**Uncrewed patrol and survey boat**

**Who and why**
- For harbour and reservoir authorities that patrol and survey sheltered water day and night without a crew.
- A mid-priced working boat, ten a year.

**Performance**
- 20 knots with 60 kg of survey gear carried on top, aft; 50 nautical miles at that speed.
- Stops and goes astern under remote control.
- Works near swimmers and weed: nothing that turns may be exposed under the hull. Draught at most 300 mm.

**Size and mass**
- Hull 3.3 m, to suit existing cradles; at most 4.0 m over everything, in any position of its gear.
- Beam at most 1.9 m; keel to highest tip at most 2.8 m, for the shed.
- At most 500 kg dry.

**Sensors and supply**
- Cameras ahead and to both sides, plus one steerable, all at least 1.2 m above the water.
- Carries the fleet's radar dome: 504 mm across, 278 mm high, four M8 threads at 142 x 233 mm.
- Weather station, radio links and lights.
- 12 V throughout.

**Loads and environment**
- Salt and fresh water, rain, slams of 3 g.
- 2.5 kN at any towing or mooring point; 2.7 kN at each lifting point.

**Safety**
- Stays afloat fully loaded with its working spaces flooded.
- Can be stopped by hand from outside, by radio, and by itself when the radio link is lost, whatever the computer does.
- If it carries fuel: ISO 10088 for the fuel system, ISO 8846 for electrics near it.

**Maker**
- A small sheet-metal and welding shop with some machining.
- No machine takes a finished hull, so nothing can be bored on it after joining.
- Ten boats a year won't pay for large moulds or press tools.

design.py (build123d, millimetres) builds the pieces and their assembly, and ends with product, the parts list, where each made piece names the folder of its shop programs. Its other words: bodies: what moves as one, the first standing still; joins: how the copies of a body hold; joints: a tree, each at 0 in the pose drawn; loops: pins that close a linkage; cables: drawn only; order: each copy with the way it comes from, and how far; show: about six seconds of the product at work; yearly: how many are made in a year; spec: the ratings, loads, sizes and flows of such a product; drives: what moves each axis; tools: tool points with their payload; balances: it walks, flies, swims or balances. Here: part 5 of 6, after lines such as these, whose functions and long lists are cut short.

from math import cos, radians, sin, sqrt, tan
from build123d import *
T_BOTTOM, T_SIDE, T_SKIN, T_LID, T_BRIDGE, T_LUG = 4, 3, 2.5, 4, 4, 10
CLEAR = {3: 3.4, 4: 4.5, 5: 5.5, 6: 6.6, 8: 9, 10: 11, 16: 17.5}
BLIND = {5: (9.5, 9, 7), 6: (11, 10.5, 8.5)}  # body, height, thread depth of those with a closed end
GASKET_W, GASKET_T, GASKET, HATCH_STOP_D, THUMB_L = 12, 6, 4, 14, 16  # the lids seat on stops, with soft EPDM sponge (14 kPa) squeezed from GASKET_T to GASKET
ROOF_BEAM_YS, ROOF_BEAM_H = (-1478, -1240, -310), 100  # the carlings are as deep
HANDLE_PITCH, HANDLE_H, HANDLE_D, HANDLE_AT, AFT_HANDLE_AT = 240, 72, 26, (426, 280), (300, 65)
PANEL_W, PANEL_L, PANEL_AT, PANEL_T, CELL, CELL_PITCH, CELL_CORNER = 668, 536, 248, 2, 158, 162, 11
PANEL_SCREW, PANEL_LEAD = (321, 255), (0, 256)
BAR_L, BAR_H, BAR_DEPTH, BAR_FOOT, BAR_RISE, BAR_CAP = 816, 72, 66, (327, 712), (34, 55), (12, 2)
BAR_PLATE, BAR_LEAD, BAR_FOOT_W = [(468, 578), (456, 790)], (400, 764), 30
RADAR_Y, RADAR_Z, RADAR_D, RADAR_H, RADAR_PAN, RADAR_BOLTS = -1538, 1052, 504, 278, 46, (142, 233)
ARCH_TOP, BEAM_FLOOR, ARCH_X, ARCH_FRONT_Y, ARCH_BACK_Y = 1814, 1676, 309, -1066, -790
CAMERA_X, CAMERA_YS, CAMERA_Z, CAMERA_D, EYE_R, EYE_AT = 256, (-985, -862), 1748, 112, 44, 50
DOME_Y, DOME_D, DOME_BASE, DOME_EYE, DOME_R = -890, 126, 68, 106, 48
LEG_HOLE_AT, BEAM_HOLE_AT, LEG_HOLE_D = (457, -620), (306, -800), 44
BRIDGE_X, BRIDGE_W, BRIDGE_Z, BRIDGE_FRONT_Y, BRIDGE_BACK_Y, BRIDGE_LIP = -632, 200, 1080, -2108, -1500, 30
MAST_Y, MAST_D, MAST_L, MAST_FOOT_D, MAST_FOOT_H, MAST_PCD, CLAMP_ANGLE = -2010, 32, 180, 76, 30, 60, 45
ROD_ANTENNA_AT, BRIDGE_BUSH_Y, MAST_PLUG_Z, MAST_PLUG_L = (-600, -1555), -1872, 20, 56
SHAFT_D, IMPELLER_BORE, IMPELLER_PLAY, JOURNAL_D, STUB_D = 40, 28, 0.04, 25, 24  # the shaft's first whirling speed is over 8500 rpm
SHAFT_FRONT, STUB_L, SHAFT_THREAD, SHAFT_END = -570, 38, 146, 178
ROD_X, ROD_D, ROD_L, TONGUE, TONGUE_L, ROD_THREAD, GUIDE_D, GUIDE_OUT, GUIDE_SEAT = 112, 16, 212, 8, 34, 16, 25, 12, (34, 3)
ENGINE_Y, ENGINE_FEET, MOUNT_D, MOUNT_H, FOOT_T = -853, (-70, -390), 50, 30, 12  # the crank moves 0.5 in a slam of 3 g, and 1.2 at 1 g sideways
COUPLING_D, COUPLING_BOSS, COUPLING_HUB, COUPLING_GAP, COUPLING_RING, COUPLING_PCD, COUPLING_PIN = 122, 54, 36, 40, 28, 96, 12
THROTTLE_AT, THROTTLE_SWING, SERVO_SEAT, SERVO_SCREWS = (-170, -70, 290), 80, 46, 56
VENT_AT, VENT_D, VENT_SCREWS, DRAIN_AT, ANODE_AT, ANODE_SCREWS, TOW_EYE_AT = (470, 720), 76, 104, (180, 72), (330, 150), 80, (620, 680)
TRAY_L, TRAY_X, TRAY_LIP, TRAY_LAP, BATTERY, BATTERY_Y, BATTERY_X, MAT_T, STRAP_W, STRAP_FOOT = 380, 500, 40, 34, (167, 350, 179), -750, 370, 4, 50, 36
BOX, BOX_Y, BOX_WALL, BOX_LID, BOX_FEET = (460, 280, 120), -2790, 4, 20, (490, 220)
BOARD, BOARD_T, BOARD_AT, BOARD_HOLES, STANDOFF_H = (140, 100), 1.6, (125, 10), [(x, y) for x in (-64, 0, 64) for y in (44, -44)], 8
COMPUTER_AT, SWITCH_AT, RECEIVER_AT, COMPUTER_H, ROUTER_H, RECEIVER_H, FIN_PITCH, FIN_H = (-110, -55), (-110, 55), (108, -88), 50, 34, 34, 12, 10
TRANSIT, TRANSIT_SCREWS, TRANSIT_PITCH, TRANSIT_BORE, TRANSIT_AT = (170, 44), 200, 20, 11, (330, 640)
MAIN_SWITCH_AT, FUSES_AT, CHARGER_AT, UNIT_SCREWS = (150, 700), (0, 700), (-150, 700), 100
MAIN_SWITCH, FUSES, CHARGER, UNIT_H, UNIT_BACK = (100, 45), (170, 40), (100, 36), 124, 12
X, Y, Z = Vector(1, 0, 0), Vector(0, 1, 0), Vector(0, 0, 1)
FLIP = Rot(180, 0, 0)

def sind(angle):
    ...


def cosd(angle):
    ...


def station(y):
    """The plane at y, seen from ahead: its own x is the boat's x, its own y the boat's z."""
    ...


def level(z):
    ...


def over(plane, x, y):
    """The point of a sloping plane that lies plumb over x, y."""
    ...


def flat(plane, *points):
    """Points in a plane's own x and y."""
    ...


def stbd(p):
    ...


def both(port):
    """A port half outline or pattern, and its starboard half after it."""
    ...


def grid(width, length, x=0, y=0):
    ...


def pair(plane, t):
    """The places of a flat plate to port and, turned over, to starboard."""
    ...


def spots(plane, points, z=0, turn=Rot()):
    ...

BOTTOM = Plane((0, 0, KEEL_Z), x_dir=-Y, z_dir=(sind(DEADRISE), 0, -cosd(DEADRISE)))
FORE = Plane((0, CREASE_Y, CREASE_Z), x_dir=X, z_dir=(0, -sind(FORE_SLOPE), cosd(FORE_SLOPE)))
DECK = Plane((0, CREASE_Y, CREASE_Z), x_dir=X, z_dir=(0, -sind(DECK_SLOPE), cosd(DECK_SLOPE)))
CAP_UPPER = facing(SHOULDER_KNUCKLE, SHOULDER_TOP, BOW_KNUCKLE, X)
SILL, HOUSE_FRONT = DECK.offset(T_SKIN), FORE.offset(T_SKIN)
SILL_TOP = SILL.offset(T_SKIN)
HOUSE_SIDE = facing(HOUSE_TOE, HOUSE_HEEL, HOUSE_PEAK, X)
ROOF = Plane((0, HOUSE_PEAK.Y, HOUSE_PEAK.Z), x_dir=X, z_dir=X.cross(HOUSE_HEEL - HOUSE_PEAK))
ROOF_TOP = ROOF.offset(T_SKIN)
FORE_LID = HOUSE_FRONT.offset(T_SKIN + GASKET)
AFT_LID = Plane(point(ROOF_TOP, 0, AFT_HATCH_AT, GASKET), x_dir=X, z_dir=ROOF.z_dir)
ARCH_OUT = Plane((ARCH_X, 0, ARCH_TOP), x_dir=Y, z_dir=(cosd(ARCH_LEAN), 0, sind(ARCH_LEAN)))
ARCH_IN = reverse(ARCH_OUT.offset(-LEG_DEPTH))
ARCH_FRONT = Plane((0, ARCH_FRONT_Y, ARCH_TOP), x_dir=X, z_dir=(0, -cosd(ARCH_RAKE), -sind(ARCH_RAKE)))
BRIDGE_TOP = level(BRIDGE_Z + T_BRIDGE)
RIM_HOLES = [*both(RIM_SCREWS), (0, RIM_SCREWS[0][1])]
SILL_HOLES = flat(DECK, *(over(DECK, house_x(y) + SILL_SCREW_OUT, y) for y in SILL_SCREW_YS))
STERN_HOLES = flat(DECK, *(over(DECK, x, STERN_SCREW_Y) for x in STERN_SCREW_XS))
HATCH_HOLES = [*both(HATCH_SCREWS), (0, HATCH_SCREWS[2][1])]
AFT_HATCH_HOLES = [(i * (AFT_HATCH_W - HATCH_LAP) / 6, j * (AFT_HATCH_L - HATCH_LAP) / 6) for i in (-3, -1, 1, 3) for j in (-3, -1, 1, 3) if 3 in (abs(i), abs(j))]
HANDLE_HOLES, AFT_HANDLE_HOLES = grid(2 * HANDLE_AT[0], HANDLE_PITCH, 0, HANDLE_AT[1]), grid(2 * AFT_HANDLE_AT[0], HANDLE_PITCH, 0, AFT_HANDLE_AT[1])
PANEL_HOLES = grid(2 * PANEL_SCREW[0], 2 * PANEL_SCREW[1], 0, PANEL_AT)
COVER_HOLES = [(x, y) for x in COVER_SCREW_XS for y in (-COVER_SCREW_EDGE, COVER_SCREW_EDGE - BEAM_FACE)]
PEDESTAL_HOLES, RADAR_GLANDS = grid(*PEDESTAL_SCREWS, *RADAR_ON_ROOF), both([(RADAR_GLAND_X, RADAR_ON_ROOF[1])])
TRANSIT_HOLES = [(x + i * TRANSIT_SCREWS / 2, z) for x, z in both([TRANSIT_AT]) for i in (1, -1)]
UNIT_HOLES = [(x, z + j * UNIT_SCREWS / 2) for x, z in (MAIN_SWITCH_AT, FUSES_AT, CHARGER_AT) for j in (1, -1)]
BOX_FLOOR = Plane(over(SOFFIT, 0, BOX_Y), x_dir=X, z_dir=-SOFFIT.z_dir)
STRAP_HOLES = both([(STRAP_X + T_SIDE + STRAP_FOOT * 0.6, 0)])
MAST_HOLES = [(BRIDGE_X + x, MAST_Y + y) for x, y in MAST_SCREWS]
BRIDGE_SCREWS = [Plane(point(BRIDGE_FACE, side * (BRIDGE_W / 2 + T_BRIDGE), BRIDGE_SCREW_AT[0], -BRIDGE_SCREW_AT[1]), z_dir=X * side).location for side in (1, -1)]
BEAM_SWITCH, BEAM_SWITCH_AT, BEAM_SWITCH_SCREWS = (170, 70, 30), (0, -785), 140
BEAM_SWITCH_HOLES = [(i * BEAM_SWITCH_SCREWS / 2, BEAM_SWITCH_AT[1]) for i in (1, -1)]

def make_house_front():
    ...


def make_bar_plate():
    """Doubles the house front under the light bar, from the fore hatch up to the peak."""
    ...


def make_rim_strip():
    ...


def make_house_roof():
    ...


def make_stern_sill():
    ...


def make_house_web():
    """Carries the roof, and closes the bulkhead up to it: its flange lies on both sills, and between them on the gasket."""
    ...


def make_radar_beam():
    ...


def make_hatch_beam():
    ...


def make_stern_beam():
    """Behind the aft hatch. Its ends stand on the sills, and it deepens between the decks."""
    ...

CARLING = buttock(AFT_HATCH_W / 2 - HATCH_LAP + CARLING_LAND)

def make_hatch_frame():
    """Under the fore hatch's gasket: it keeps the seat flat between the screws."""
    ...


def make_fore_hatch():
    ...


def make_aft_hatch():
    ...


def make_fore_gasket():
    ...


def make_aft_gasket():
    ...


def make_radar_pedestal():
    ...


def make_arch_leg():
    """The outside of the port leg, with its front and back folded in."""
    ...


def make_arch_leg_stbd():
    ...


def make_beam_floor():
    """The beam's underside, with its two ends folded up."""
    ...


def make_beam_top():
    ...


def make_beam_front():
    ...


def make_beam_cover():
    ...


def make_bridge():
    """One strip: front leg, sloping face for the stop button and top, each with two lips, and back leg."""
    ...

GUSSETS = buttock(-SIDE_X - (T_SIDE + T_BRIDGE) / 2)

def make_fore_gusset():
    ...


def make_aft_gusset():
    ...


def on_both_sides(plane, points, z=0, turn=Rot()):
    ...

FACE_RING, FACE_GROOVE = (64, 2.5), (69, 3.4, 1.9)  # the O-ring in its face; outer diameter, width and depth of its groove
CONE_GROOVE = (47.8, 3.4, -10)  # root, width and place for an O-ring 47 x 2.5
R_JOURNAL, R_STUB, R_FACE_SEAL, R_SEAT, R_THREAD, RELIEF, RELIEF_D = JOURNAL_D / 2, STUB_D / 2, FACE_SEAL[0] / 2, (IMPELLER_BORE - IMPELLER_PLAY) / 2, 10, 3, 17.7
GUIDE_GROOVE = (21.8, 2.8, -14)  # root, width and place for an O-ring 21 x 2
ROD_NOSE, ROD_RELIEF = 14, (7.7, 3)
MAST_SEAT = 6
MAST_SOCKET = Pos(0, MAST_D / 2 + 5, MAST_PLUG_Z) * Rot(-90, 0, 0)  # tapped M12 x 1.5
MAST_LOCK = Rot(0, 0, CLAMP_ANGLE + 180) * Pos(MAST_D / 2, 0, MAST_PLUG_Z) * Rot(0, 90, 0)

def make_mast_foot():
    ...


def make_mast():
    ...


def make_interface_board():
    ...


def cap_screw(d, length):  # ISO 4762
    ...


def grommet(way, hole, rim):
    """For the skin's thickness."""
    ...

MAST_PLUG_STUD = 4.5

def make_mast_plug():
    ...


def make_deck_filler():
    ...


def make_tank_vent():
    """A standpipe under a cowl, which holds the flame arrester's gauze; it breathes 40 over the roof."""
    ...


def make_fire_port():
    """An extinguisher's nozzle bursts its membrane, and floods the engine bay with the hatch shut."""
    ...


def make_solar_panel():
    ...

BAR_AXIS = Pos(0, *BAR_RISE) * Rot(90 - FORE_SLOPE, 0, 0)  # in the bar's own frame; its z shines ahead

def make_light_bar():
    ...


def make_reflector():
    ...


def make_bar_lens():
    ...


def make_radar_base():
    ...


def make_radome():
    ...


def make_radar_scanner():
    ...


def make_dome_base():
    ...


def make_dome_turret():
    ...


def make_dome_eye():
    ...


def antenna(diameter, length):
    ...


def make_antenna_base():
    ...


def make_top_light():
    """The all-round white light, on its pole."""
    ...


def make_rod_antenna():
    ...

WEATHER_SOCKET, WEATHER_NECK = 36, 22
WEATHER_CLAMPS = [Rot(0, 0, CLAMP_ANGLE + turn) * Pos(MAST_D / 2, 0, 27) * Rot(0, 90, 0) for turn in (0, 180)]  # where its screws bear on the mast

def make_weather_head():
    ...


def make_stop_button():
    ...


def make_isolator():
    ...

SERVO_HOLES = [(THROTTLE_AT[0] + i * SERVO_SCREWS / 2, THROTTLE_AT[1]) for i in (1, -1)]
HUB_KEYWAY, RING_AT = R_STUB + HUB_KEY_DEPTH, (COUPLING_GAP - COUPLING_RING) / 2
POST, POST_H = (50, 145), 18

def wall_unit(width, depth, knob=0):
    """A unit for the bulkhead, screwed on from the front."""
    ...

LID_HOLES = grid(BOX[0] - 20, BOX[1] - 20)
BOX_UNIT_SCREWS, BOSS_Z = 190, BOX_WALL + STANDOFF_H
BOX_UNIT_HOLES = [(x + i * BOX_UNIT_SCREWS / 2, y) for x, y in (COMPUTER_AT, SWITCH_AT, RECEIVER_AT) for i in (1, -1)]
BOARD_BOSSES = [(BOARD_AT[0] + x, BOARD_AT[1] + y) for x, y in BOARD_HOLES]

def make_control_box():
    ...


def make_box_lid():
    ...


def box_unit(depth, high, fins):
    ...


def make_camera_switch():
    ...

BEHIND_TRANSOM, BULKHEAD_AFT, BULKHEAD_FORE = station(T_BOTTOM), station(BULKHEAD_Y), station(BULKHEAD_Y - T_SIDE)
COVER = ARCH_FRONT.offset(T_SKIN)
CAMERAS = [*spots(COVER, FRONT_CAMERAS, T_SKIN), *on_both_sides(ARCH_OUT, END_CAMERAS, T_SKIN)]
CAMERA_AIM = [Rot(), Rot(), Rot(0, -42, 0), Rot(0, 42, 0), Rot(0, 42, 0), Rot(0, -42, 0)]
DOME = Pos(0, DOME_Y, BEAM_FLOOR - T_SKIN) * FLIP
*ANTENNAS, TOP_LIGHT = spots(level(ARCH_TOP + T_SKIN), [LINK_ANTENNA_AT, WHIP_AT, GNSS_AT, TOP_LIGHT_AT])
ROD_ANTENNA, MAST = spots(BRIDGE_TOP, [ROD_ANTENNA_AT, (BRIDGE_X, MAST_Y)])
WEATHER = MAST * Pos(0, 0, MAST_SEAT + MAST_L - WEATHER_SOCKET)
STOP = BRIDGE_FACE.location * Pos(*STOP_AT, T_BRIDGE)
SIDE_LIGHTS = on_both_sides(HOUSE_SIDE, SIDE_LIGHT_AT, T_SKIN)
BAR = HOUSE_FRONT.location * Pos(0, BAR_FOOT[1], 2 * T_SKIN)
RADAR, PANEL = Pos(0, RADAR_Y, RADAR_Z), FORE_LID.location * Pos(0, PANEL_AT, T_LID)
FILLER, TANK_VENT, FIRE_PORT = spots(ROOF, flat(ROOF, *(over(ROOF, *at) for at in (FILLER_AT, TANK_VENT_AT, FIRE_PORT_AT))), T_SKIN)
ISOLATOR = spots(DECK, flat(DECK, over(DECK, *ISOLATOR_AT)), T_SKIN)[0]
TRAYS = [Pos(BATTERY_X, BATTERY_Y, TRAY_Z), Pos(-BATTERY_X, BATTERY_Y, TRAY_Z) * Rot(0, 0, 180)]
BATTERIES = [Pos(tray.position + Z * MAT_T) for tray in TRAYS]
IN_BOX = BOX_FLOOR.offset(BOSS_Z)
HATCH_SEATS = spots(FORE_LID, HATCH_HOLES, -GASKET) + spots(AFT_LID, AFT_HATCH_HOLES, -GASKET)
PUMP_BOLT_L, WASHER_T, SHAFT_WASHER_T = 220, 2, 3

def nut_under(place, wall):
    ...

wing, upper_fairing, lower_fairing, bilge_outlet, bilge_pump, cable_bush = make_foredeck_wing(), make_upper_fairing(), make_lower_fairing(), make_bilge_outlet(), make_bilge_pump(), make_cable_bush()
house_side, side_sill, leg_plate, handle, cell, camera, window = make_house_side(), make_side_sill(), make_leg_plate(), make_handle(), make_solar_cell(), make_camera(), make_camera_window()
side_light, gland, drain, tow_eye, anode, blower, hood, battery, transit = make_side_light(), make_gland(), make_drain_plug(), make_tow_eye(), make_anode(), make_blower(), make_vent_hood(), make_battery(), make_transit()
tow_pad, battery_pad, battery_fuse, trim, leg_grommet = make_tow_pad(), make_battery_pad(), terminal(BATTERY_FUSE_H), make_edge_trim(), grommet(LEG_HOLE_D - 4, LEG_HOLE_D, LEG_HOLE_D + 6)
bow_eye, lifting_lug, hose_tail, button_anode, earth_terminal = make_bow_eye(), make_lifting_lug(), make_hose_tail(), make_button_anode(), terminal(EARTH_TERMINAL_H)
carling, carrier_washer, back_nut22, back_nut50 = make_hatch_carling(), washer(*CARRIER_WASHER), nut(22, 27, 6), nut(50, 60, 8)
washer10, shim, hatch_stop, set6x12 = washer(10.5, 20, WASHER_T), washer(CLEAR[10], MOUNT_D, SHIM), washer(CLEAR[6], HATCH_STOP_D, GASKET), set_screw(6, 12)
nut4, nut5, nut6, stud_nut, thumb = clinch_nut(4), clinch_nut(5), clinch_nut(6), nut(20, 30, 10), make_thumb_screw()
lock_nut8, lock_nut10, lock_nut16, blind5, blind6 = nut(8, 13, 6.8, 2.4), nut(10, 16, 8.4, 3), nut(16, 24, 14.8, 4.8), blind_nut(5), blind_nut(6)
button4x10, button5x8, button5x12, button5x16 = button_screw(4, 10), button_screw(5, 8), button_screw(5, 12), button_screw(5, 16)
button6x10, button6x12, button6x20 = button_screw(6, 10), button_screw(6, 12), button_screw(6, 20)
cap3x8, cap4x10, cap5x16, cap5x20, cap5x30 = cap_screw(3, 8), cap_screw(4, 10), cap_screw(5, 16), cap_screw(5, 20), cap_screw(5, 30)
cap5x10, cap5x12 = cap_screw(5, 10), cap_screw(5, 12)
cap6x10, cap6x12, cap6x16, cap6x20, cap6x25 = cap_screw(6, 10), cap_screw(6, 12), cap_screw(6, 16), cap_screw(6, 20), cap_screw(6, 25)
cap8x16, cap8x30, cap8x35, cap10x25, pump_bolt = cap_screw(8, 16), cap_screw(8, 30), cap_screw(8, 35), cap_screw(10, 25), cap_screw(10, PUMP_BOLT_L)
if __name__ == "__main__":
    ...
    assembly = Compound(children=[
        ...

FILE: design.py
        *[place * Pos(POST[0], -POST[1], BATTERY[2] + POST_H) * earth_terminal for place in BATTERIES],  # Earth terminal
        *[place * Pos(x, y, T_SIDE) * cap6x12 for place in TRAYS for x, y in STRAP_HOLES],  # Strap screw
        *[nut_under(place * Pos(x, y), T_SIDE) * nut6 for place in TRAYS for x, y in STRAP_HOLES],  # Strap nut
        *[place * transit for place in spots(BULKHEAD_FORE, both([TRANSIT_AT]))],  # Cable transit
        spots(BULKHEAD_FORE, [MAIN_SWITCH_AT])[0] * wall_unit(*MAIN_SWITCH, 70),  # Main switch-1
        spots(BULKHEAD_FORE, [FUSES_AT])[0] * wall_unit(*FUSES),  # Fuse block-1
        spots(BULKHEAD_FORE, [CHARGER_AT])[0] * wall_unit(*CHARGER),  # Charge controller-1
        *[place * cap5x20 for place in spots(BULKHEAD_FORE, TRANSIT_HOLES + UNIT_HOLES, UNIT_BACK)],  # Bulkhead screw
        *[place * blind5 for place in spots(BULKHEAD_AFT, TRANSIT_HOLES + UNIT_HOLES, 0, FLIP)],  # Bulkhead nut
        BOX_FLOOR.location * make_control_box(),  # Control box-1
        BOX_FLOOR.location * Pos(0, 0, BOX[2]) * make_box_lid(),  # Control box lid-1
        *[place * cap6x12 for place in spots(BOX_FLOOR, grid(*BOX_FEET), 5)],  # Box screw
        *[place * nut6 for place in spots(BOX_FLOOR, grid(*BOX_FEET), -T_SKIN, FLIP)],  # Box nut
        *[place * cap5x30 for place in spots(BOX_FLOOR, LID_HOLES, BOX[2] + BOX_LID)],  # Lid screw
        spots(IN_BOX, [COMPUTER_AT])[0] * box_unit(110, COMPUTER_H, True),  # Computer-1
        spots(IN_BOX, [SWITCH_AT])[0] * box_unit(80, ROUTER_H, False),  # Router-1
        spots(IN_BOX, [RECEIVER_AT])[0] * box_unit(56, RECEIVER_H, False),  # Stop receiver-1
        *[place * cap4x10 for place in spots(IN_BOX, BOX_UNIT_HOLES, 2)],  # Unit screw
        spots(IN_BOX, [BOARD_AT])[0] * make_interface_board(),  # Interface board-1
        *[place * cap3x8 for place in spots(IN_BOX, BOARD_BOSSES, BOARD_T)],  # Board screw
        Location() * make_bridge(),  # Instrument bridge-1
        GUSSETS.location * make_fore_gusset(),  # Fore gusset-1
        GUSSETS.location * make_aft_gusset(),  # Aft gusset-1
        *[place * button5x8 for place in BRIDGE_SCREWS],  # Bridge screw
        ISOLATOR * make_isolator(),  # Isolator-1
        nut_under(ISOLATOR, T_SKIN) * back_nut22,  # Isolator nut-1
        STOP * make_stop_button(),  # Stop button-1
        nut_under(STOP, T_BRIDGE) * back_nut22,  # Stop button nut-1
        spots(BRIDGE_TOP, [(BRIDGE_X, BRIDGE_BUSH_Y)], 0, FLIP)[0] * cable_bush,  # Cable bush-1
        MAST * make_mast_foot(),  # Mast foot-1
        MAST * Pos(0, 0, MAST_SEAT) * make_mast(),  # Mast-1
        MAST * MAST_SOCKET * make_mast_plug(),  # Mast plug-1

        MAST * MAST_LOCK * Pos(0, 0, 8) * cap_screw(5, 8),  # Mast lock screw-1
        *[place * cap5x16 for place in spots(BRIDGE_TOP, MAST_HOLES, 8)],  # Mast screw
        *[place * nut5 for place in spots(BRIDGE_TOP, MAST_HOLES, -T_BRIDGE, FLIP)],  # Mast nut
        WEATHER * make_weather_head(),  # Weather head-1
        *[WEATHER * place * Pos(0, 0, 10) * cap5x10 for place in WEATHER_CLAMPS],  # Weather set screw
        ROD_ANTENNA * make_antenna_base(),  # Antenna base-1
        ROD_ANTENNA * make_rod_antenna(),  # Rod antenna-1
        nut_under(ROD_ANTENNA, T_BRIDGE) * stud_nut,  # Antenna base nut-1
        HOUSE_FRONT.location * make_house_front(),  # House front-1
        HOUSE_FRONT.offset(T_SKIN).location * make_rim_strip(),  # Rim strip-1
        HOUSE_FRONT.offset(T_SKIN).location * make_bar_plate(),  # Bar plate-1
        ROOF.location * make_house_roof(),  # House roof-1
        *[place * house_side for place in pair(HOUSE_SIDE, T_SKIN)],  # House side
        *[place * side_sill for place in pair(SILL, T_SKIN)],  # Side sill
        SILL.location * make_stern_sill(),  # Stern sill-1
        Location() * make_house_web(),  # House web-1
        station(ROOF_BEAM_YS[0]).location * make_radar_beam(),  # Radar beam-1
        station(ROOF_BEAM_YS[1]).location * make_hatch_beam(),  # Hatch beam-1
        station(ROOF_BEAM_YS[2]).location * make_stern_beam(),  # Stern beam-1
        *[place * carling for place in pair(CARLING, T_SIDE)],  # Hatch carling
        HOUSE_FRONT.offset(-T_LUG).location * make_hatch_frame(),  # Hatch frame-1
        *[place * button6x12 for place in spots(FORE, RIM_HOLES, 3 * T_SKIN)],  # Rim screw
        *[place * button6x10 for place in [*on_both_sides(SILL_TOP, SILL_HOLES), *spots(SILL_TOP, STERN_HOLES)]],  # Sill screw
        FORE_LID.location * make_fore_hatch(),  # Fore hatch-1
        FORE_LID.offset(-GASKET).location * make_fore_gasket(),  # Fore gasket-1
        AFT_LID.location * make_aft_hatch(),  # Aft hatch-1
        AFT_LID.offset(-GASKET).location * make_aft_gasket(),  # Aft gasket-1
        *[place * hatch_stop for place in HATCH_SEATS],  # Hatch stop
        *[place * Pos(0, 0, GASKET + T_LID) * thumb for place in HATCH_SEATS],  # Thumb screw
        *[nut_under(place, T_SKIN) * blind6 for place in HATCH_SEATS],  # Hatch nut
        *[place * handle for place in spots(FORE_LID, both([HANDLE_AT]), T_LID) + spots(AFT_LID, both([AFT_HANDLE_AT]), T_LID)],  # Handle
        *[place * cap8x16 for place in spots(FORE_LID, HANDLE_HOLES, 0, FLIP) + spots(AFT_LID, AFT_HANDLE_HOLES, 0, FLIP)],  # Handle screw
        PANEL * make_solar_panel(),  # Solar panel-1
        *[PANEL * Pos((i - 1.5) * CELL_PITCH, (j - 1) * CELL_PITCH, PANEL_T) * cell for i in range(4) for j in range(3)],  # Solar cell
        *[place * button4x10 for place in spots(FORE_LID, PANEL_HOLES, T_LID + PANEL_T)],  # Panel screw
        PANEL * Pos(*PANEL_LEAD, -T_LID) * cable_bush,  # Panel bush-1
        *[place * nut4 for place in spots(FORE_LID, PANEL_HOLES, 0, FLIP)],  # Panel nut
        BAR * make_light_bar(),  # Light bar-1
        BAR * BAR_AXIS * Pos(0, 0, BAR_DEPTH / 2 - 3) * make_reflector(),  # Light bar reflector-1
        BAR * BAR_AXIS * Pos(0, 0, BAR_DEPTH / 2) * make_bar_lens(),  # Light bar lens-1
        *[place * cap8x16 for place in spots(HOUSE_FRONT, both([BAR_FOOT]), 0, FLIP)],  # Light bar screw
        spots(HOUSE_FRONT, [BAR_LEAD])[0] * grommet(6, CLEAR[8], 13),  # Grommet-1
        *[place * side_light for place in SIDE_LIGHTS],  # Side light
        *[nut_under(place, T_SKIN) * stud_nut for place in SIDE_LIGHTS],  # Side light nut
        FILLER * make_deck_filler(),  # Deck filler-1
        nut_under(FILLER, T_SKIN) * back_nut50,  # Deck filler nut-1
        TANK_VENT * make_tank_vent(),  # Tank vent-1
        nut_under(TANK_VENT, T_SKIN) * stud_nut,  # Tank vent nut-1
        FIRE_PORT * make_fire_port(),  # Fire port-1
        nut_under(FIRE_PORT, T_SKIN) * back_nut50,  # Fire port nut-1
        Location() * make_radar_pedestal(),  # Radar pedestal-1
        *[place * cap6x10 for place in spots(ROOF, PEDESTAL_HOLES, 0, FLIP)],  # Pedestal screw
        *[place * nut6 for place in spots(ROOF_TOP, PEDESTAL_HOLES, T_SIDE)],  # Pedestal nut
        RADAR * make_radar_base(),  # Radar base-1
        RADAR * make_radome(),  # Radome-1
        RADAR * make_radar_scanner(),  # Radar scanner-1
        *[RADAR * Pos(x, y, -T_SIDE) * FLIP * cap8x16 for x, y in grid(*RADAR_BOLTS)],  # Radar bolt
        Location() * make_arch_leg(),  # Port arch leg-1
        Location() * make_arch_leg_stbd(),  # Starboard arch leg-1
        *[place * leg_plate for place in pair(ARCH_IN, T_SKIN)],  # Leg plate
        *[place * leg_grommet for place in spots(ROOF, flat(ROOF, *both([over(ROOF, *LEG_HOLE_AT)]))) + spots(level(BEAM_FLOOR - T_SKIN), both([BEAM_HOLE_AT]))],  # Leg grommet
        Location() * make_beam_floor(),  # Beam floor-1
        Location() * make_beam_top(),  # Beam top-1
        ARCH_FRONT.location * make_beam_front(),  # Beam front-1
        COVER.location * make_beam_cover(),  # Beam cover-1
        *[place * button5x8 for place in spots(COVER, COVER_HOLES, T_SKIN)],  # Cover screw
        *[place * nut5 for place in spots(ARCH_FRONT, COVER_HOLES, 0, FLIP)],  # Cover nut
        *[place * camera for place in CAMERAS],  # Camera
        *[place * Pos(0, 0, EYE_AT) * aim * window for place, aim in zip(CAMERAS, CAMERA_AIM)],  # Camera window
        *[nut_under(place, T_SKIN) * stud_nut for place in [*CAMERAS, DOME, *ANTENNAS, TOP_LIGHT]],  # Beam nut
        DOME * make_dome_base(),  # Dome base-1
        DOME * make_dome_turret(),  # Dome turret-1
        DOME * Pos(0, 0, DOME_EYE + 8) * make_dome_eye(),  # Dome eye-1
        ANTENNAS[0] * antenna(50, 560),  # Link antenna-1
        ANTENNAS[1] * antenna(20, 640),  # Whip antenna-1
        ANTENNAS[2] * antenna(42, 72),  # Satellite antenna-1
        TOP_LIGHT * make_top_light(),  # Top light-1
        Pos(*BEAM_SWITCH_AT, BEAM_FLOOR) * make_camera_switch(),  # Camera switch-1
        *[place * button5x12 for place in spots(level(BEAM_FLOOR - T_SKIN), BEAM_SWITCH_HOLES, 0, FLIP)],  # Camera switch screw
    ])


# ================================================================ product
BLACK, STEEL, WHITE = "#303234 paint", "stainless steel", "#f2f2ee plastic"
PLATE, BAR_STOCK, INOX, ACETAL = "aluminium 5052-H32", "aluminium 6061-T6", "stainless steel 316", "acetal (POM)"
CAST_ALLOY, SPONGE, EPDM = "aluminium A356", "foam", "rubber EPDM"


def made(material, finish, *names):
    return {name: {"folder": name.lower().replace(" ", "_"), "material": material, "finish": finish} for name in names}


def standard(size, *names, finish=STEEL):
    return {name: {"bought": size, "finish": finish} for name in names}


def thread(male, d, start, end, pitch=None):
    return {"male": male, "d": d, "pitch": pitch or {3: 0.5, 4: 0.7, 5: 0.8, 6: 1, 8: 1.25, 10: 1.5, 12: 1.75, 16: 2}.get(d, 1.5), "from": list(start), "to": list(end)}


def tapped(d, points, z0, z1):
    return [thread(False, d, (x, y, z0), (x, y, z1)) for x, y in points]


def stem(d, z0, z1):
    return [thread(True, d, (0, 0, z0), (0, 0, z1))]


def unit(name, material, finish, grams, threads=None, **more):
    return {"bought": name, "material": material, "finish": finish, "grams": grams, **({"threads": threads} if threads else {}), **more}


STUD = stem(20, 0, -16)
ENGINE_NAME = ("marine petrol engine, twin cylinder, 750 cc, 30 kW and 44 N m at 6500 rpm, 52 N m at most, raw-water cooled, with starter, 12 V 45 A generator and crank pickup, ignition-protected, "
               "standard rotation (anticlockwise, seen from its output end)")
ACTUATOR_NAME, BUCKET_ACTUATOR_NAME = (f"linear actuator 12 V 10 A, {force} N, 100 stroke, {speed} mm/s, ball screw, holding brake, potentiometer and end switches, IP67, ignition-protected"
                                       for force, speed in ((1000, 45), (1500, 30)))  # 45 W out of 120
SERVO_NAME, COUPLING_NAME = "throttle servo 12 V 1.5 A, 3 N m, with return spring, IP67, ignition-protected", "highly flexible pin coupling 122 with a rubber ring, bore 24, 140 N m, 7000 rpm, 2 mm offset"
RADAR_NAME, DOME_NAME = "X-band dome radar 12 V 20 W with its scanner motor, 24 rpm", "pan-tilt camera, PoE 8 W, two stepper motors, IP66"
CAMERA_NAME, PANEL_NAME, BAR_NAME = "turret camera, PoE 4 W, IP67", "solar panel 55 W, twelve cells, 6.6 V 8.3 A", "LED light bar 32 inch, 12 V 120 W"
BEARING_NAME, THRUST_NAME = "self-aligning ball bearing 2205-2RS, 25 x 52 x 18", "angular contact ball bearing 7205 B for matching in pairs, 25 x 52 x 15, greased"
FACE_SEAL_NAME = "balanced mechanical face seal EN 12756 for a shaft of 30, stationary springs, carbon on silicon carbide, 12 bar, 20 m/s"  # its faces slide at 12.3 m/s
BOX_NAME, ROD_ANTENNA_NAME = "die-cast aluminium enclosure IP67 460 x 280 x 140 with cable glands", "glass fibre rod antenna, LTE, with base"

PIECES = {
    **made(PLATE, BLACK, "Bottom plate", "Port bow plate", "Starboard bow plate", "Side plate", "Bow cheek", "Transom", "Bow soffit", "Port upper bulge", "Starboard upper bulge",
           "Port lower bulge", "Starboard lower bulge", "Nose", "Port shoulder", "Starboard shoulder", "Foredeck", "Foredeck wing", "Port deck", "Starboard deck", "Stern deck",
           "Intake ramp", "Intake lip", "Intake wall", "Upper fairing", "Lower fairing", "Tunnel", "Grille", "Ride plate",
           "House front", "Rim strip", "Bar plate", "House roof", "House side", "Side sill", "Stern sill", "Fore hatch", "Aft hatch", "Radar pedestal", "Instrument bridge",
           "Port arch leg", "Starboard arch leg", "Leg plate", "Beam floor", "Beam top", "Beam front", "Beam cover", "Tiller", "Bucket scoop", "Bucket plate", "Bucket cheek", "Bucket lug",
           "Bow eye", "Fore gusset", "Aft gusset"),
    **made(PLATE, "aluminium", "Seam tab", "Aft frame", "Middle frame", "Fore frame", "Bulkhead", "Crash bulkhead", "Stringer", "Keel web", "Port bearer", "Starboard bearer", "House web",
           "Radar beam", "Hatch beam", "Stern beam", "Hatch carling", "Hatch frame", "Tow pad", "Lifting lug", "Shaft bracket", "Tank base", "Tank hood", "Tank end", "Tank baffle", "Battery tray", "Battery cleat", "Battery strap", "Steering link", "Bucket link"),
    **made(BAR_STOCK, "aluminium", "Shaft tube", "Seal housing", "Filler neck", "Vent neck", "Boss", "Drain socket"),
    **made(BAR_STOCK, BLACK, "Pump plate", "Exhaust outlet", "Bilge outlet", "Nozzle"),
    **made(BAR_STOCK, "black anodised aluminium", "Impeller housing", "Outlet", "Tail cone", "Bearing carrier"),
    **made(BAR_STOCK, "white paint", "Mast foot", "Mast"),
    **made(CAST_ALLOY, BLACK, "Stator"),
    **made(INOX, STEEL, "Shaft", "Impeller", "Seal sleeve", "Push rod", "Pivot sleeve"),
    **made(ACETAL, "white plastic", "Wear ring", "Pivot bush", "Rod guide"),
    **made(SPONGE, "black rubber", "Fore gasket", "Aft gasket", "Web gasket", "Battery pad"),
    **made(EPDM, "black rubber", "Battery mat"),
    **made("FR4", "green", "Interface board"),
    **standard("ISO7380 M6x10", "Seam screw", "Deck screw", "Sill screw", finish="blackened steel"),
    **standard("ISO7380 M6x12", "Rim screw", finish="blackened steel"),
    **standard("ISO7380 M6x20", "Bottom screw"),
    **standard("ISO7380 M5x8", "Cover screw", "Bridge screw"),
    **standard("ISO7380 M5x12", "Camera switch screw"),
    **standard("ISO7380 M5x16", "Vent screw"),
    **standard("ISO7380 M4x10", "Panel screw"),
    **standard("ISO4762 M3x8", "Board screw"),
    **standard("ISO4762 M4x10", "Servo screw", "Unit screw"),
    **standard("ISO4762 M5x8", "Mast lock screw"),
    **standard("ISO4762 M5x10", "Weather set screw"),
    **standard("ISO4762 M5x12", "Filter screw"),
    **standard("ISO4762 M5x16", "Fuel pump screw", "Mast screw"),
    **standard("ISO4762 M5x20", "Cone screw", "Bulkhead screw"),
    **standard("ISO4762 M5x30", "Lid screw"),
    **standard("ISO4762 M6x10", "Pedestal screw"),
    **standard("ISO4762 M6x12", "Tank screw", "Strap screw", "Box screw"),
    **standard("ISO4762 M6x16", "Silencer screw", "Ear screw", "Keel pump screw", "Button anode screw"),
    **standard("ISO4762 M6x20", "Actuator screw", "Anode screw", "Pump anode screw"),
    **standard("ISO4762 M6x25", "Carrier screw"),
    **standard("ISO4762 M8x16", "Handle screw", "Light bar screw", "Radar bolt"),
    **standard("ISO4762 M8x30", "Nozzle bolt"),
    **standard("ISO4762 M8x35", "Pivot bolt"),
    **standard("ISO4762 M10x25", "Engine bolt"),
    **standard(f"ISO4762 M10x{PUMP_BOLT_L}", "Pump bolt"),
    **standard("ISO4026 M6x12", "Coupling set screw", "Ring set screw"),
    **standard("CLINCH M4", "Panel nut"),
    **standard("CLINCH M5", "Mast nut", "Cover nut"),
    **standard("CLINCH M6", "Seam nut", "Foredeck nut", "Sill nut", "Bearer nut", "Strap nut", "Box nut", "Pedestal nut"),
    **standard("ISO7040 M8", "Pivot nut"),
    **standard("ISO7040 M10", "Mount nut"),
    **standard("ISO7040 M16", "Tow nut"),
    **standard("ISO10511 M20x1.5", "Shaft nut"),
    **standard("ISO4035 M20x1.5", "Elbow nut", "Gland nut", "Antenna base nut", "Side light nut", "Beam nut", "Tank vent nut"),
    **standard("ISO7089 M10", "Pump washer", "Mount washer"),
    **standard("ISO7089 M20", "Shaft washer"),
    **standard(f"ORING {ROD_D}x2.5", "Rod seal", finish="black rubber"),
    **standard(f"ORING {JOURNAL_D}x2", "Sleeve seal", finish="black rubber"),
    **standard(f"ORING {GUIDE_GROOVE[0]}x2", "Guide seal", finish="black rubber"),  # the stock 21 x 2, stretched in its groove
    **standard(f"ORING {CONE_GROOVE[0]}x2.5", "Cone seal", finish="black rubber"),  # the stock 47 x 2.5, likewise
    **standard("ORING {}x{}".format(*FACE_RING), "Carrier seal", finish="black rubber"),
    **{name: unit(f"self-clinching nut M{d} with a closed end", INOX, STEEL, grams, tapped(d, [(0, 0)], -0.9, BLIND[d][2])) for name, d, grams in (("Fuel pump nut", 5, 4), ("Filter nut", 5, 4), ("Bulkhead nut", 5, 4), ("Hatch nut", 6, 6))},
    "Bearing inner ring": unit(BEARING_NAME, "stainless steel 420", STEEL, 60),
    "Bearing outer ring": unit(BEARING_NAME, "stainless steel 420", STEEL, 100),
    "Thrust bearing inner ring": unit(THRUST_NAME, "bearing steel 100Cr6", "steel", 45),
    "Thrust bearing outer ring": unit(THRUST_NAME, "bearing steel 100Cr6", "steel", 85),
    "Hull seal": unit(FACE_SEAL_NAME, INOX, STEEL, 110),
    "Seal seat": unit(FACE_SEAL_NAME, "rubber NBR", "black rubber", 35),  # the carbide ring in its rubber cup, 1.5 thick, which grips the shaft
    "Seal shim": unit("shim rings DIN 988 30 x 42, a pack of 4", INOX, STEEL, 21),
    "Carrier washer": unit("thick washer DIN 7349 6.4 x 17 x 3", INOX, STEEL, 5),
    "Hub seal": unit("pressure shaft seal 35 x 47 x 7, PTFE lip on FKM, 10 bar, 25 m/s", "rubber FKM", "black rubber", 12),
    "Impeller key": unit("parallel key DIN 6885 8 x 7 x 50", INOX, STEEL, 21),
    "Coupling key": unit("parallel key DIN 6885 8 x 7 x 28", INOX, STEEL, 12),
    "Thumb screw": unit(f"knurled thumb screw M6 x {THUMB_L}", INOX, "black plastic", 12, stem(6, 0, -THUMB_L)),
    "Hatch stop": unit("spacer 6.6 x 14 x 4", "PA6", "black plastic", 1),
    "Hose tail": unit("elbow hose tail 10 with M12 thread", INOX, STEEL, 35, stem(12, 0, -13)),
    "Hull elbow": unit("bulkhead elbow for 10 hose, M20 x 1.5", INOX, STEEL, 95, stem(20, 0, 16)),
    "Engine shim": unit("laminated shim 11 x 50 x 2", INOX, STEEL, 30),
    "Fuel gasket": unit("flange gasket 60 x 110 x 2", "rubber NBR", "black rubber", 16),
    "Gland": unit("cable gland M20 x 1.5 IP68", "PA6", "black plastic", 14, STUD),
    "Grommet": unit("grommet 6 x 9", "rubber EPDM", "black rubber", 1),
    "Leg grommet": unit("grommet 40 x 44", "rubber EPDM", "black rubber", 5),
    "Soffit plug": unit("blanking grommet 20.5", "rubber EPDM", "black rubber", 4),
    "Edge trim": unit("edge trim for 3 mm plate, cut from the roll", "rubber EPDM", "black rubber", 10),
    "Mast plug": unit("M12 panel socket with its plug, five poles, IP67", "PA6", "black plastic", 30, [thread(True, 12, (0, 0, 0), (0, 0, -MAST_PLUG_STUD), 1.5)]),
    "Cable bush": unit("flanged cable bush 6 x 9", "PA6", "black plastic", 1),
    "Panel bush": unit("flanged cable bush 6 x 9", "PA6", "black plastic", 1),
    "Drain plug": unit("drain plug M20 x 1.5 with sealing washer", "PA6", "black plastic", 16, STUD),
    "Tow eye": unit("swivel lifting eye M16 x 35, 500 kg in any direction", INOX, STEEL, 400, stem(16, 0, -35)),
    "Anode": unit("hull anode 120 x 50 with a cast-in strap", "zinc", "zinc", 650),
    "Pump anode": unit("cone anode 46 x 32 with a cast-in sleeve", "zinc", "zinc", 170),
    "Button anode": unit("button anode 36 x 14 with a cast-in sleeve", "zinc", "zinc", 75),
    "Exhaust flap": unit("rubber exhaust flap for a pipe of 50, with its band clamp", "rubber EPDM", "black rubber", 70),
    "Strainer": unit("raw water strainer for 10 hose, two outlets, 3 bar, with towing cock, anti-siphon vent and ignition-protected flow switch 12 V", "PA6", "#50607a plastic", 450),
    "Deck filler": unit("fuel deck filler 38 with sealed cap", "PA6", "black plastic", 90, stem(50, 0, -20)),
    "Tank vent": unit("fuel tank vent for 16 hose, with flame arrester and water trap, ISO 10088, M20 x 1.5", INOX, STEEL, 190, STUD),
    "Fire port": unit("fire port 38 with sealed membrane, ISO 9094, M50 x 1.5", "PA6", "black plastic", 35, stem(50, 0, -20)),
    **{name: unit("back nut M50 x 1.5", "PA6", "black plastic", 12, tapped(50, [(0, 0)], 0, 8)) for name in ("Deck filler nut", "Fire port nut")},
    "Stop button": unit("emergency stop button 22 mm, two NC contacts 10 A, IP67", "PA6", "#d0342c plastic", 50, stem(22, 0, -18)),
    "Isolator": unit("rotary switch 22 mm, on and off, two poles 10 A, IP67", "PA6", "#d0342c plastic", 50, stem(22, 0, -18)),
    **{name: unit("back nut M22 x 1.5", "PA6", "black plastic", 3, tapped(22, [(0, 0)], 0, 6)) for name in ("Stop button nut", "Isolator nut")},
    "Port foam": unit("closed-cell polyurethane pour foam 32 kg/m3, port fill", "foam", "#e0d090 plastic", 2800),
    "Starboard foam": unit("closed-cell polyurethane pour foam 32 kg/m3, starboard fill", "foam", "#e0d090 plastic", 2800),
    "Flotation block": unit("marine buoyancy block 400 x 250 x 350, rigid closed-cell foam 32 kg/m3", "rigid cellular polyurethane", "#e0d090 plastic", 1120),
    "Engine": unit(ENGINE_NAME, "aluminium A356", "#8a8d90 paint", 54000, tapped(4, SERVO_HOLES, THROTTLE_AT[2] + SERVO_SEAT, THROTTLE_AT[2] + SERVO_SEAT - 12)),
    "Crankshaft": unit(ENGINE_NAME, "alloy steel 42CrMo4", "steel", 9000),
    "Throttle valve": unit(ENGINE_NAME, "brass C360", "brass", 50),
    "Throttle servo": unit(SERVO_NAME, BAR_STOCK, "black anodised aluminium", 150),
    "Servo output": unit(SERVO_NAME, INOX, STEEL, 20),
    "Engine mount": unit("rubber bobbin mount 50 x 30, 70 Shore A, M10 stud and M10 insert", "steel C45", "black rubber", 170, stem(10, 0, -20) + tapped(10, [(0, 0)], MOUNT_H, MOUNT_H - 15)),
    "Coupling hub": unit(COUPLING_NAME, "steel C45", "blackened steel", 1050, [thread(False, 6, (0, COUPLING_BOSS / 2, -COUPLING_HUB / 2), (0, HUB_KEYWAY, -COUPLING_HUB / 2))]),
    "Coupling ring": unit("rubber ring for pin coupling 122, 140 N m", "rubber NR", "black rubber", 270),
    "Actuator": unit(ACTUATOR_NAME, BAR_STOCK, "#9a9da0 paint", 1900),
    "Actuator ram": unit(ACTUATOR_NAME, INOX, STEEL, 200, tapped(10, [(0, 0)], 0, -ROD_THREAD - 3)),
    "Bucket actuator": unit(BUCKET_ACTUATOR_NAME, BAR_STOCK, "#9a9da0 paint", 1900),
    "Bucket ram": unit(BUCKET_ACTUATOR_NAME, INOX, STEEL, 200, tapped(10, [(0, 0)], 0, -ROD_THREAD - 3)),
    "Silencer": unit("water-lock silencer 4 L for 50 hose", "PP", "#707478 plastic", 1200),
    "Fuel pump": unit("in-tank fuel pump 12 V 4 A with level sender, ignition-protected", ACETAL, "white plastic", 600),
    "Fuel filter": unit("water-separating petrol filter, 6 bar, with metal bowl and normally shut solenoid valve 12 V 1 A, ignition-protected", "aluminium A380", "#b8bcc0 paint", 600),
    "Bilge pump": unit("automatic bilge pump 12 V 3 A, 50 L/min, with non-return valve and running signal, ignition-protected", "ABS", "#2050a0 plastic", 450),
    "Keel pump": unit("self-priming diaphragm bilge pump 12 V 6 A, 25 L/min, for 25 hose, with running signal, ignition-protected", "PP", "#2050a0 plastic", 1500),
    "Keel pick-up": unit("low bilge strainer for 25 hose with level sensor 12 V, on at 15 mm, ignition-protected", "PP", "#2050a0 plastic", 130),
    "Blower": unit("bilge blower fan 12 V 36 W, 76 bore, reversible, ignition-protected", "ABS", "white plastic", 400, tapped(5, grid(VENT_SCREWS, VENT_SCREWS), 0, 10)),
    "Vent hood": unit("clamshell vent 76", "ASA", "black plastic", 90),
    "Battery": unit("AGM battery 12 V 65 Ah", "ABS", "#404448 plastic", 20500, tapped(8, [(POST[0], j * POST[1]) for j in (1, -1)], BATTERY[2] + POST_H, BATTERY[2] + POST_H - 13)),
    "Battery fuse": unit("twin terminal fuse 150 A and 30 A, M8, ignition-protected, in an insulating cover", "PA6", "#c0281e plastic", 90, stem(8, 0, -10)),
    "Earth terminal": unit("battery terminal bolt M8 in an insulating cover", "PA6", "black plastic", 20, stem(8, 0, -10)),
    "Cable transit": unit("cable entry plate IP66, sixteen ways", "PA6", "#707478 plastic", 120),
    "Main switch": unit("remote-operated battery main switch, two circuits, 12 V 300 A, latching, with a knob for the hand, ignition-protected", "PA6", "#c0281e plastic", 750),
    "Fuse block": unit("fuse block 12 V 100 A with twelve switched and six permanent fuses, four 30 A relays, negative bus and a 60 A charging relay, ignition-protected", "PA6", "black plastic", 700),
    "Charge controller": unit("step-up solar charge controller, MPPT, 5 to 12 V 10 A in, for a 12 V battery", "PA6", "#2060b0 plastic", 400),
    "Control box": unit(BOX_NAME, "aluminium A380", "#b8bcc0 paint", 3600, tapped(4, BOX_UNIT_HOLES, BOSS_Z, BOSS_Z - 9) + tapped(3, BOARD_BOSSES, BOSS_Z, BOSS_Z - 9) + tapped(5, LID_HOLES, BOX[2], BOX[2] - 14)),
    "Control box lid": unit("lid with gasket for die-cast enclosure 460 x 280", "aluminium A380", "#b8bcc0 paint", 1700),
    "Computer": unit("fanless computer 12 V 25 W with satellite receiver, gyroscope and video recorder", BAR_STOCK, "black anodised aluminium", 1200),
    "Router": unit("LTE and radio router with Ethernet switch 12 V 10 W", BAR_STOCK, "#506070 paint", 450),
    "Stop receiver": unit("fail-safe radio stop receiver 433 MHz, 12 V 2 W, two 10 A contacts in series", BAR_STOCK, "#d8b020 paint", 350),
    "Camera switch": unit("PoE switch, eight ports, 12 V 40 W", BAR_STOCK, "#506070 paint", 350, tapped(5, both([(BEAM_SWITCH_SCREWS / 2, 0)]), 0, 12)),
    "Handle": unit("tubular grab handle, 240 centres, M8", BAR_STOCK, "black paint", 260, tapped(8, [(0, HANDLE_PITCH / 2), (0, -HANDLE_PITCH / 2)], 0, 18)),
    "Solar panel": unit(PANEL_NAME, "PET", WHITE, 950),
    "Solar cell": unit(PANEL_NAME, "glass", "#3c4150 plastic", 12),
    "Light bar": unit(BAR_NAME, "aluminium 6063-T6", "black paint", 2900, tapped(8, both([(BAR_FOOT[0], 0)]), 0, 16)),
    "Light bar reflector": unit(BAR_NAME, "PC", "chrome", 250),
    "Light bar lens": unit(BAR_NAME, "PC", "clear", 150),
    "Side light": unit("LED side light 12 V 2 W", "PC", "#1c1c1e plastic", 90, STUD),
    "Top light": unit("LED all-round white light 12 V 2 W on a pole, 700 high, M20 x 1.5", "PC", WHITE, 250, STUD),
    "Radar base": unit(RADAR_NAME, "ASA", WHITE, 3900, tapped(8, grid(*RADAR_BOLTS), 0, 16)),
    "Radome": unit(RADAR_NAME, "ASA", WHITE, 1700),
    "Radar scanner": unit(RADAR_NAME, BAR_STOCK, "aluminium", 1800),
    "Camera": unit(CAMERA_NAME, "aluminium A380", "white paint", 430, STUD),
    "Camera window": unit(CAMERA_NAME, "PC", "black plastic", 10),
    "Dome base": unit(DOME_NAME, "aluminium A380", "white paint", 500, STUD),
    "Dome turret": unit(DOME_NAME, "PC", "#2a2c2e plastic", 220),
    "Dome eye": unit(DOME_NAME, "PC", "black plastic", 160),
    "Link antenna": unit("glass fibre antenna 2.4 GHz", "PVC", WHITE, 600, STUD),
    "Whip antenna": unit("glass fibre antenna 433 MHz", "PVC", WHITE, 200, STUD),
    "Satellite antenna": unit("helical satellite antenna", "ASA", "black plastic", 60, STUD),
    "Antenna base": unit(ROD_ANTENNA_NAME, "PA6", "black plastic", 120, STUD),
    "Rod antenna": unit(ROD_ANTENNA_NAME, "PVC", WHITE, 550),
    "Weather head": unit("ultrasonic weather station 12 V 1 W, for a 32 pole", "ASA", WHITE, 550,
                         [thread(False, 5, (place * Pos(0, 0, WEATHER_NECK - MAST_D / 2)).position, place.position) for place in WEATHER_CLAMPS]),
}
for name, threads in {  # threads that the lathe cuts
    "Shaft": stem(20, SHAFT_END, SHAFT_THREAD + RELIEF), "Push rod": stem(10, -ROD_L - ROD_THREAD, -ROD_L - ROD_RELIEF[1])}.items():
    PIECES[name]["threads"] = threads


def each(name, first, last=None):
    """Copies of a piece by their numbers: 1 to first, or first to last."""
    return [f"{name}-{k}" for k in (range(first, last + 1) if last else range(1, first + 1))]


def joined(how, piece, *others):
    return [[piece if piece[-1].isdigit() else piece + "-1", other if other[-1].isdigit() else other + "-1", how] for other in others]


def set_on(how, base, *small):
    """Small pieces that stand on one plate."""
    return [join for piece in small for join in joined(how, piece, base)]


def side_welds(k, hand):
    """The seams of one side of the boat; MIG with 5356 wire, TIG on the deckhouse and the arch."""
    bottom, side, bow, cheek, wall = f"Bottom plate-{k}", f"Side plate-{k}", f"{hand} bow plate", f"Bow cheek-{k}", f"Intake wall-{k}"
    upper, lower, shoulder, deck, bearer = (f"{hand} {piece}" for piece in ("upper bulge", "lower bulge", "shoulder", "deck", "bearer"))
    frames = [f"{which} frame-{k}" for which in ("Aft", "Middle", "Fore")]
    return [
        *joined("weld", bottom, wall, "Intake lip", "Intake ramp", "Pump plate", "Tunnel", "Transom", "Keel web", bearer, f"Stringer-{k}", "Bulkhead", *frames, side, bow),
        *set_on("weld", bottom, *each("Boss", 6 * k - 5, 6 * k)),
        *joined("weld", wall, "Intake lip", "Intake ramp", "Pump plate", "Shaft bracket"),
        *joined("weld", f"Upper fairing-{k}", wall, "Intake ramp", "Pump plate"), *joined("weld", f"Lower fairing-{k}", wall, "Intake lip", "Pump plate"),
        *joined("weld", f"Battery tray-{k}", bearer, f"Stringer-{k}", *each("Battery cleat", 2 * k - 1, 2 * k)),
        *joined("weld", side, "Transom", "Bulkhead", "Crash bulkhead", *frames, bow, cheek, lower),
        *joined("weld", bearer, "Transom", "Bulkhead", *frames),
        *joined("weld", bow, cheek, "Crash bulkhead", "Bow soffit"),
        *joined("weld", "Bow soffit", cheek, lower, shoulder),
        *joined("weld", f"Bow eye-{k}", "Bow soffit", cheek), *joined("weld", f"Lifting lug-{k}", "Bow soffit", "Crash bulkhead"),
        *joined("weld", lower, upper, "Transom", shoulder),
        *joined("weld", upper, "Transom", deck, shoulder, f"Seam tab-{k}"),
        *joined("weld", shoulder, "Nose"), *joined("weld", f"Foredeck wing-{k}", shoulder, "Foredeck", deck),
        *joined("weld", deck, "Stern deck", "Transom", "Bulkhead", side, *frames),
        *joined("weld", f"Tow pad-{k}", "Transom", side), *joined("weld", "Transom", f"Bucket lug-{k}", f"Drain socket-{k}", f"Bilge outlet-{k}"),
        *joined("weld", f"Bucket plate-{k}", *each("Bucket cheek", 2), *each("Bucket scoop", 2)),
        *joined("weld", f"Tank end-{k}", "Tank base", "Tank hood"),
        *joined("weld", f"House side-{k}", f"Side sill-{k}", "House roof", "House front", "House web", "Radar beam", "Hatch beam", "Stern beam"),
        *joined("weld", f"Side sill-{k}", "Stern sill", "House web", "Stern beam"), *joined("weld", f"Hatch carling-{k}", "House roof", "Hatch beam", "Stern beam"),
        *joined("weld", f"{hand} arch leg", f"Leg plate-{k}", "House roof", "Beam floor"), *joined("weld", f"Leg plate-{k}", "House roof", "Beam floor"),
        *(join for n, half in enumerate(frames) for join in joined("snap", half, f"Edge trim-{2 * n + k}")),
        *joined("press", f"Battery tray-{k}", *each("Strap nut", 2 * k - 1, 2 * k)), *joined("glue", f"Battery mat-{k}", f"Battery tray-{k}"), *joined("glue", f"Battery pad-{k}", f"Battery strap-{k}"),
        *joined("glue", f"Flotation block-{k}", side, "Transom"),
        *joined("glue", f"{hand} foam", side)]  # the foam bonds to the plate as it rises


SILL_COUNT, RIM_COUNT, FORE_THUMBS, AFT_THUMBS = len(SILL_HOLES), len(RIM_HOLES), len(HATCH_HOLES), len(AFT_HATCH_HOLES)
SILL_ALL = 2 * SILL_COUNT + len(STERN_HOLES)
FOREDECK_NUTS, WING_NUTS = each("Foredeck nut", 3), [each("Foredeck nut", 4, 8), each("Foredeck nut", 9, 13)]
THUMBS = FORE_THUMBS + AFT_THUMBS
# The deckhouse, the beam's cover, the pump's spigots and every fitting and screw through shell or deck are bedded on polyurethane sealant, which isn't drawn
# Screws are A4; those without a lock nut get thread locker, all but the thumb screws, which the gaskets keep tight. Neither is a join here
# The anodes' seats and the pump's bolt faces are left bare, so that hull, pump and anodes are in contact. Nozzle and bucket, which their bushes insulate, carry anodes of their own.
# The shaft log is welded on a mandrel that centres in the pump plate; the carrier's float, its self-aligning bearing and the seal's shims take up what welding then moves.
# The bucket's lugs are welded with the bucket as their jig. The seams under the grille are dressed flush.
JOINS = [
    *side_welds(1, "Port"), *side_welds(2, "Starboard"),
    *joined("weld", "Bottom plate-1", "Bottom plate-2"), *joined("weld", "Port bow plate", "Starboard bow plate"),
    *joined("weld", "Pump plate", "Intake lip", "Intake ramp", "Tunnel"), *joined("weld", "Shaft tube", "Intake ramp", "Seal housing"),
    *joined("weld", "Shaft bracket", "Intake ramp", "Keel web", "Seal housing"), *joined("weld", "Bucket scoop-1", "Bucket scoop-2"),
    *joined("weld", "Transom", "Tunnel", "Stern deck", "Exhaust outlet", "Bilge outlet-4"), *joined("weld", "Bulkhead", "Bilge outlet-3"),
    *set_on("weld", "Transom", *each("Boss", 13, 18)), *set_on("weld", "Bottom plate-2", *each("Boss", 19, 20), *each("Boss", 23, 24)), *set_on("weld", "Starboard bow plate", *each("Boss", 21, 22)),
    *joined("weld", "Bow soffit", "Crash bulkhead", "Nose"), *joined("weld", "Foredeck", "Nose"), *joined("weld", "Instrument bridge", "Starboard deck"),

    *set_on("weld", "Instrument bridge", "Fore gusset", "Aft gusset"), *set_on("weld", "Starboard deck", "Fore gusset", "Aft gusset"),
    *joined("weld", "House roof", "House front", "House web", "Radar beam", "Hatch beam", "Stern beam", "Stern sill"), *joined("weld", "House front", "Hatch frame", "Bar plate"),
    *joined("weld", "Beam floor", "Beam top", "Beam front"), *joined("weld", "Beam top", "Beam front"),
    *joined("weld", "Tank hood", "Tank base", "Filler neck", "Vent neck"), *joined("weld", "Tank baffle", "Tank base", "Tank hood"), *joined("weld", "Nozzle", "Tiller"), *joined("weld", "Mast foot", "Mast"),
    # the nuts are clinched: the sheet flows into their undercut
    *joined("press", "Seam tab-1", *each("Seam nut", 3)), *joined("press", "Seam tab-2", *each("Seam nut", 4, 6)),
    *joined("press", "Foredeck", *FOREDECK_NUTS), *joined("press", "Foredeck wing-1", *WING_NUTS[0]), *joined("press", "Foredeck wing-2", *WING_NUTS[1]),
    *joined("press", "Port deck", *each("Sill nut", SILL_COUNT)), *joined("press", "Starboard deck", *each("Sill nut", SILL_COUNT + 1, 2 * SILL_COUNT)),
    *joined("press", "Stern deck", *each("Sill nut", 2 * SILL_COUNT + 1, SILL_ALL)),
    *joined("press", "Port bearer", *each("Bearer nut", 2), *each("Bearer nut", 5, 6)), *joined("press", "Starboard bearer", *each("Bearer nut", 3, 4), *each("Bearer nut", 7, 8)),
    *joined("press", "Tank hood", *each("Fuel pump nut", 4), *each("Filter nut", 2)), *joined("press", "Bulkhead", *each("Bulkhead nut", 10)),
    *joined("press", "Bow soffit", *each("Box nut", 4)), *joined("press", "Instrument bridge", *each("Mast nut", 3)), *joined("press", "Beam front", *each("Cover nut", 10)),
    *joined("press", "House front", *each("Hatch nut", FORE_THUMBS)), *joined("press", "House roof", *each("Hatch nut", FORE_THUMBS + 1, THUMBS)),
    *joined("press", "Fore hatch", *each("Panel nut", 4)), *joined("press", "Radar pedestal", *each("Pedestal nut", 4)),
    # bearings and seals are drawn at their nominal sizes; their seats are k5 on the shaft and K7 in the stator
    *joined("press", "Impeller housing", "Wear ring"),
    *joined("press", "Stator", *each("Hub seal", 2), *each("Thrust bearing outer ring", 2)), *joined("press", "Bearing carrier", "Hull seal"), *joined("clamp", "Exhaust flap", "Exhaust outlet"),
    *joined("press", "Shaft", "Seal seat", "Bearing inner ring", *each("Thrust bearing inner ring", 2), "Impeller key", "Coupling key-1"), *joined("press", "Crankshaft", "Coupling key-2"),
    *joined("press", "Nozzle", *each("Pivot bush", 2)), *joined("press", "Steering link", *each("Pivot bush", 3, 4)), *joined("press", "Bucket link", *each("Pivot bush", 5, 6)),
    *joined("press", "Bucket lug-1", "Pivot bush-7"), *joined("press", "Bucket lug-2", "Pivot bush-8"),
    *joined("glue", "Fore gasket", "House front"), *joined("glue", "Aft gasket", "House roof"), *joined("glue", "Web gasket", "Bulkhead"),
    *set_on("glue", "House front", *each("Hatch stop", FORE_THUMBS)), *set_on("glue", "House roof", *each("Hatch stop", FORE_THUMBS + 1, THUMBS)),
    *joined("glue", "Cable bush", "Instrument bridge"), *joined("glue", "Panel bush", "Fore hatch"),
    *joined("snap", "Grommet", "House front"), *joined("snap", "Soffit plug", "Bow soffit"), *joined("snap", "House roof", *each("Leg grommet", 2)), *joined("snap", "Beam floor", *each("Leg grommet", 3, 4)),
    *joined("glue", "Solar panel", *each("Solar cell", 12)), *joined("glue", "Light bar", "Light bar lens"), *joined("glue", "Antenna base", "Rod antenna"),  # laminated or bonded by their makers
]


def put(way, travel, *names):
    """One step: these copies come from that way."""
    return {"put": [name if name[-1].isdigit() or name[0] == "@" else name + "-1" for name in names], "from": [round(v, 5) for v in Vector(way).normalized()], "travel": travel}


def via(moves, *names):
    """One step with its whole way, from the copies' place outward."""
    return {"put": put(Z, 0, *names)["put"], "path": [[round(v, 3) for v in Vector(move)] for move in moves]}


def first(*names):
    return {"put": put(Z, 0, *names)["put"]}


def aside(name, way, travel, *steps):
    """A group that is built on the bench, and then put in."""
    return [{"group": name, "steps": list(steps)}, put(way, travel, "@" + name)]


def sides(way, travel, name):
    """A step for the port copy and one for the starboard copy; {} in the name stands for the side."""
    return [put(w, travel, name.format(hand) if "{}" in name else f"{name}-{k}") for k, hand, w in ((1, "Port", Vector(way)), (2, "Starboard", stbd(Vector(way))))]


def handed(way, travel, name, count):
    return [put(way, travel, *each(name, count)), put(stbd(way), travel, *each(name, count + 1, 2 * count))]


N_FORE, N_DECK, N_ROOF, N_ARCH, N_OUT, N_CAP = FORE.z_dir, DECK.z_dir, ROOF.z_dir, ARCH_FRONT.z_dir, ARCH_OUT.z_dir, CAP_UPPER.z_dir
N_BOX, N_BILGE, N_CLAMP = BOX_FLOOR.z_dir, -stbd(BOTTOM.z_dir), Vector(cosd(CLAMP_ANGLE), sind(CLAMP_ANGLE), 0)


def pivot_parts(k):
    return [f"Pivot sleeve-{k}", f"Pivot bolt-{k - 2}", f"Pivot nut-{k - 2}"]


def pivot(k, way):
    """Sleeve k and its bolt from one side, the lock nut from the other."""
    return [put(way * side, travel, name) for name, side, travel in zip(pivot_parts(k), (1, 1, -1), (16, 40, 16))]


def camera_on(k, way, *further):
    return [put(way, 30, f"Camera-{k}", f"Camera window-{k}"), via([-way * 16, *further], f"Beam nut-{k}")]


ORDER = [
    first("Bottom plate-1"), put(-X, 50, "Bottom plate-2"), *handed(-BOTTOM.z_dir, 30, "Boss", 6), put(N_BILGE, 30, *each("Boss", 19, 20), *each("Boss", 23, 24)),
    put(Z, 100, "Intake lip"), put(Z, 300, "Pump plate"), *sides(Z, 300, "Intake wall"), put(Z, 300, *each("Lower fairing", 2)), put(Z, 200, *each("Upper fairing", 2)),
    put(Z, 300, "Intake ramp"), put(Z, 320, "Tunnel"), put(Z, 200, "Keel web"), put(Z, 200, "Shaft bracket"),
    *aside("shaft log", -Y, 260, first("Shaft tube"), put(-Y, 30, "Seal housing")),
    *aside("transom", Y, 50, first("Transom"), put(-Y, 30, *each("Boss", 13, 18), *each("Drain socket", 2))),
    *aside("port bearer", Z, 200, first("Port bearer"), put(-Z, 10, *each("Bearer nut", 2), *each("Bearer nut", 5, 6))),
    *aside("starboard bearer", Z, 200, first("Starboard bearer"), put(-Z, 10, *each("Bearer nut", 3, 4), *each("Bearer nut", 7, 8))), *sides(Z, 200, "Stringer"),
    *aside("bulkhead", Z, 900, first("Bulkhead"), put(Y, 15, *each("Bulkhead nut", 10)), put(-Y, 60, "Bilge outlet-3")),
    *(put(Z, 900, *each(f"{which} frame", 2)) for which in ("Aft", "Middle", "Fore")),
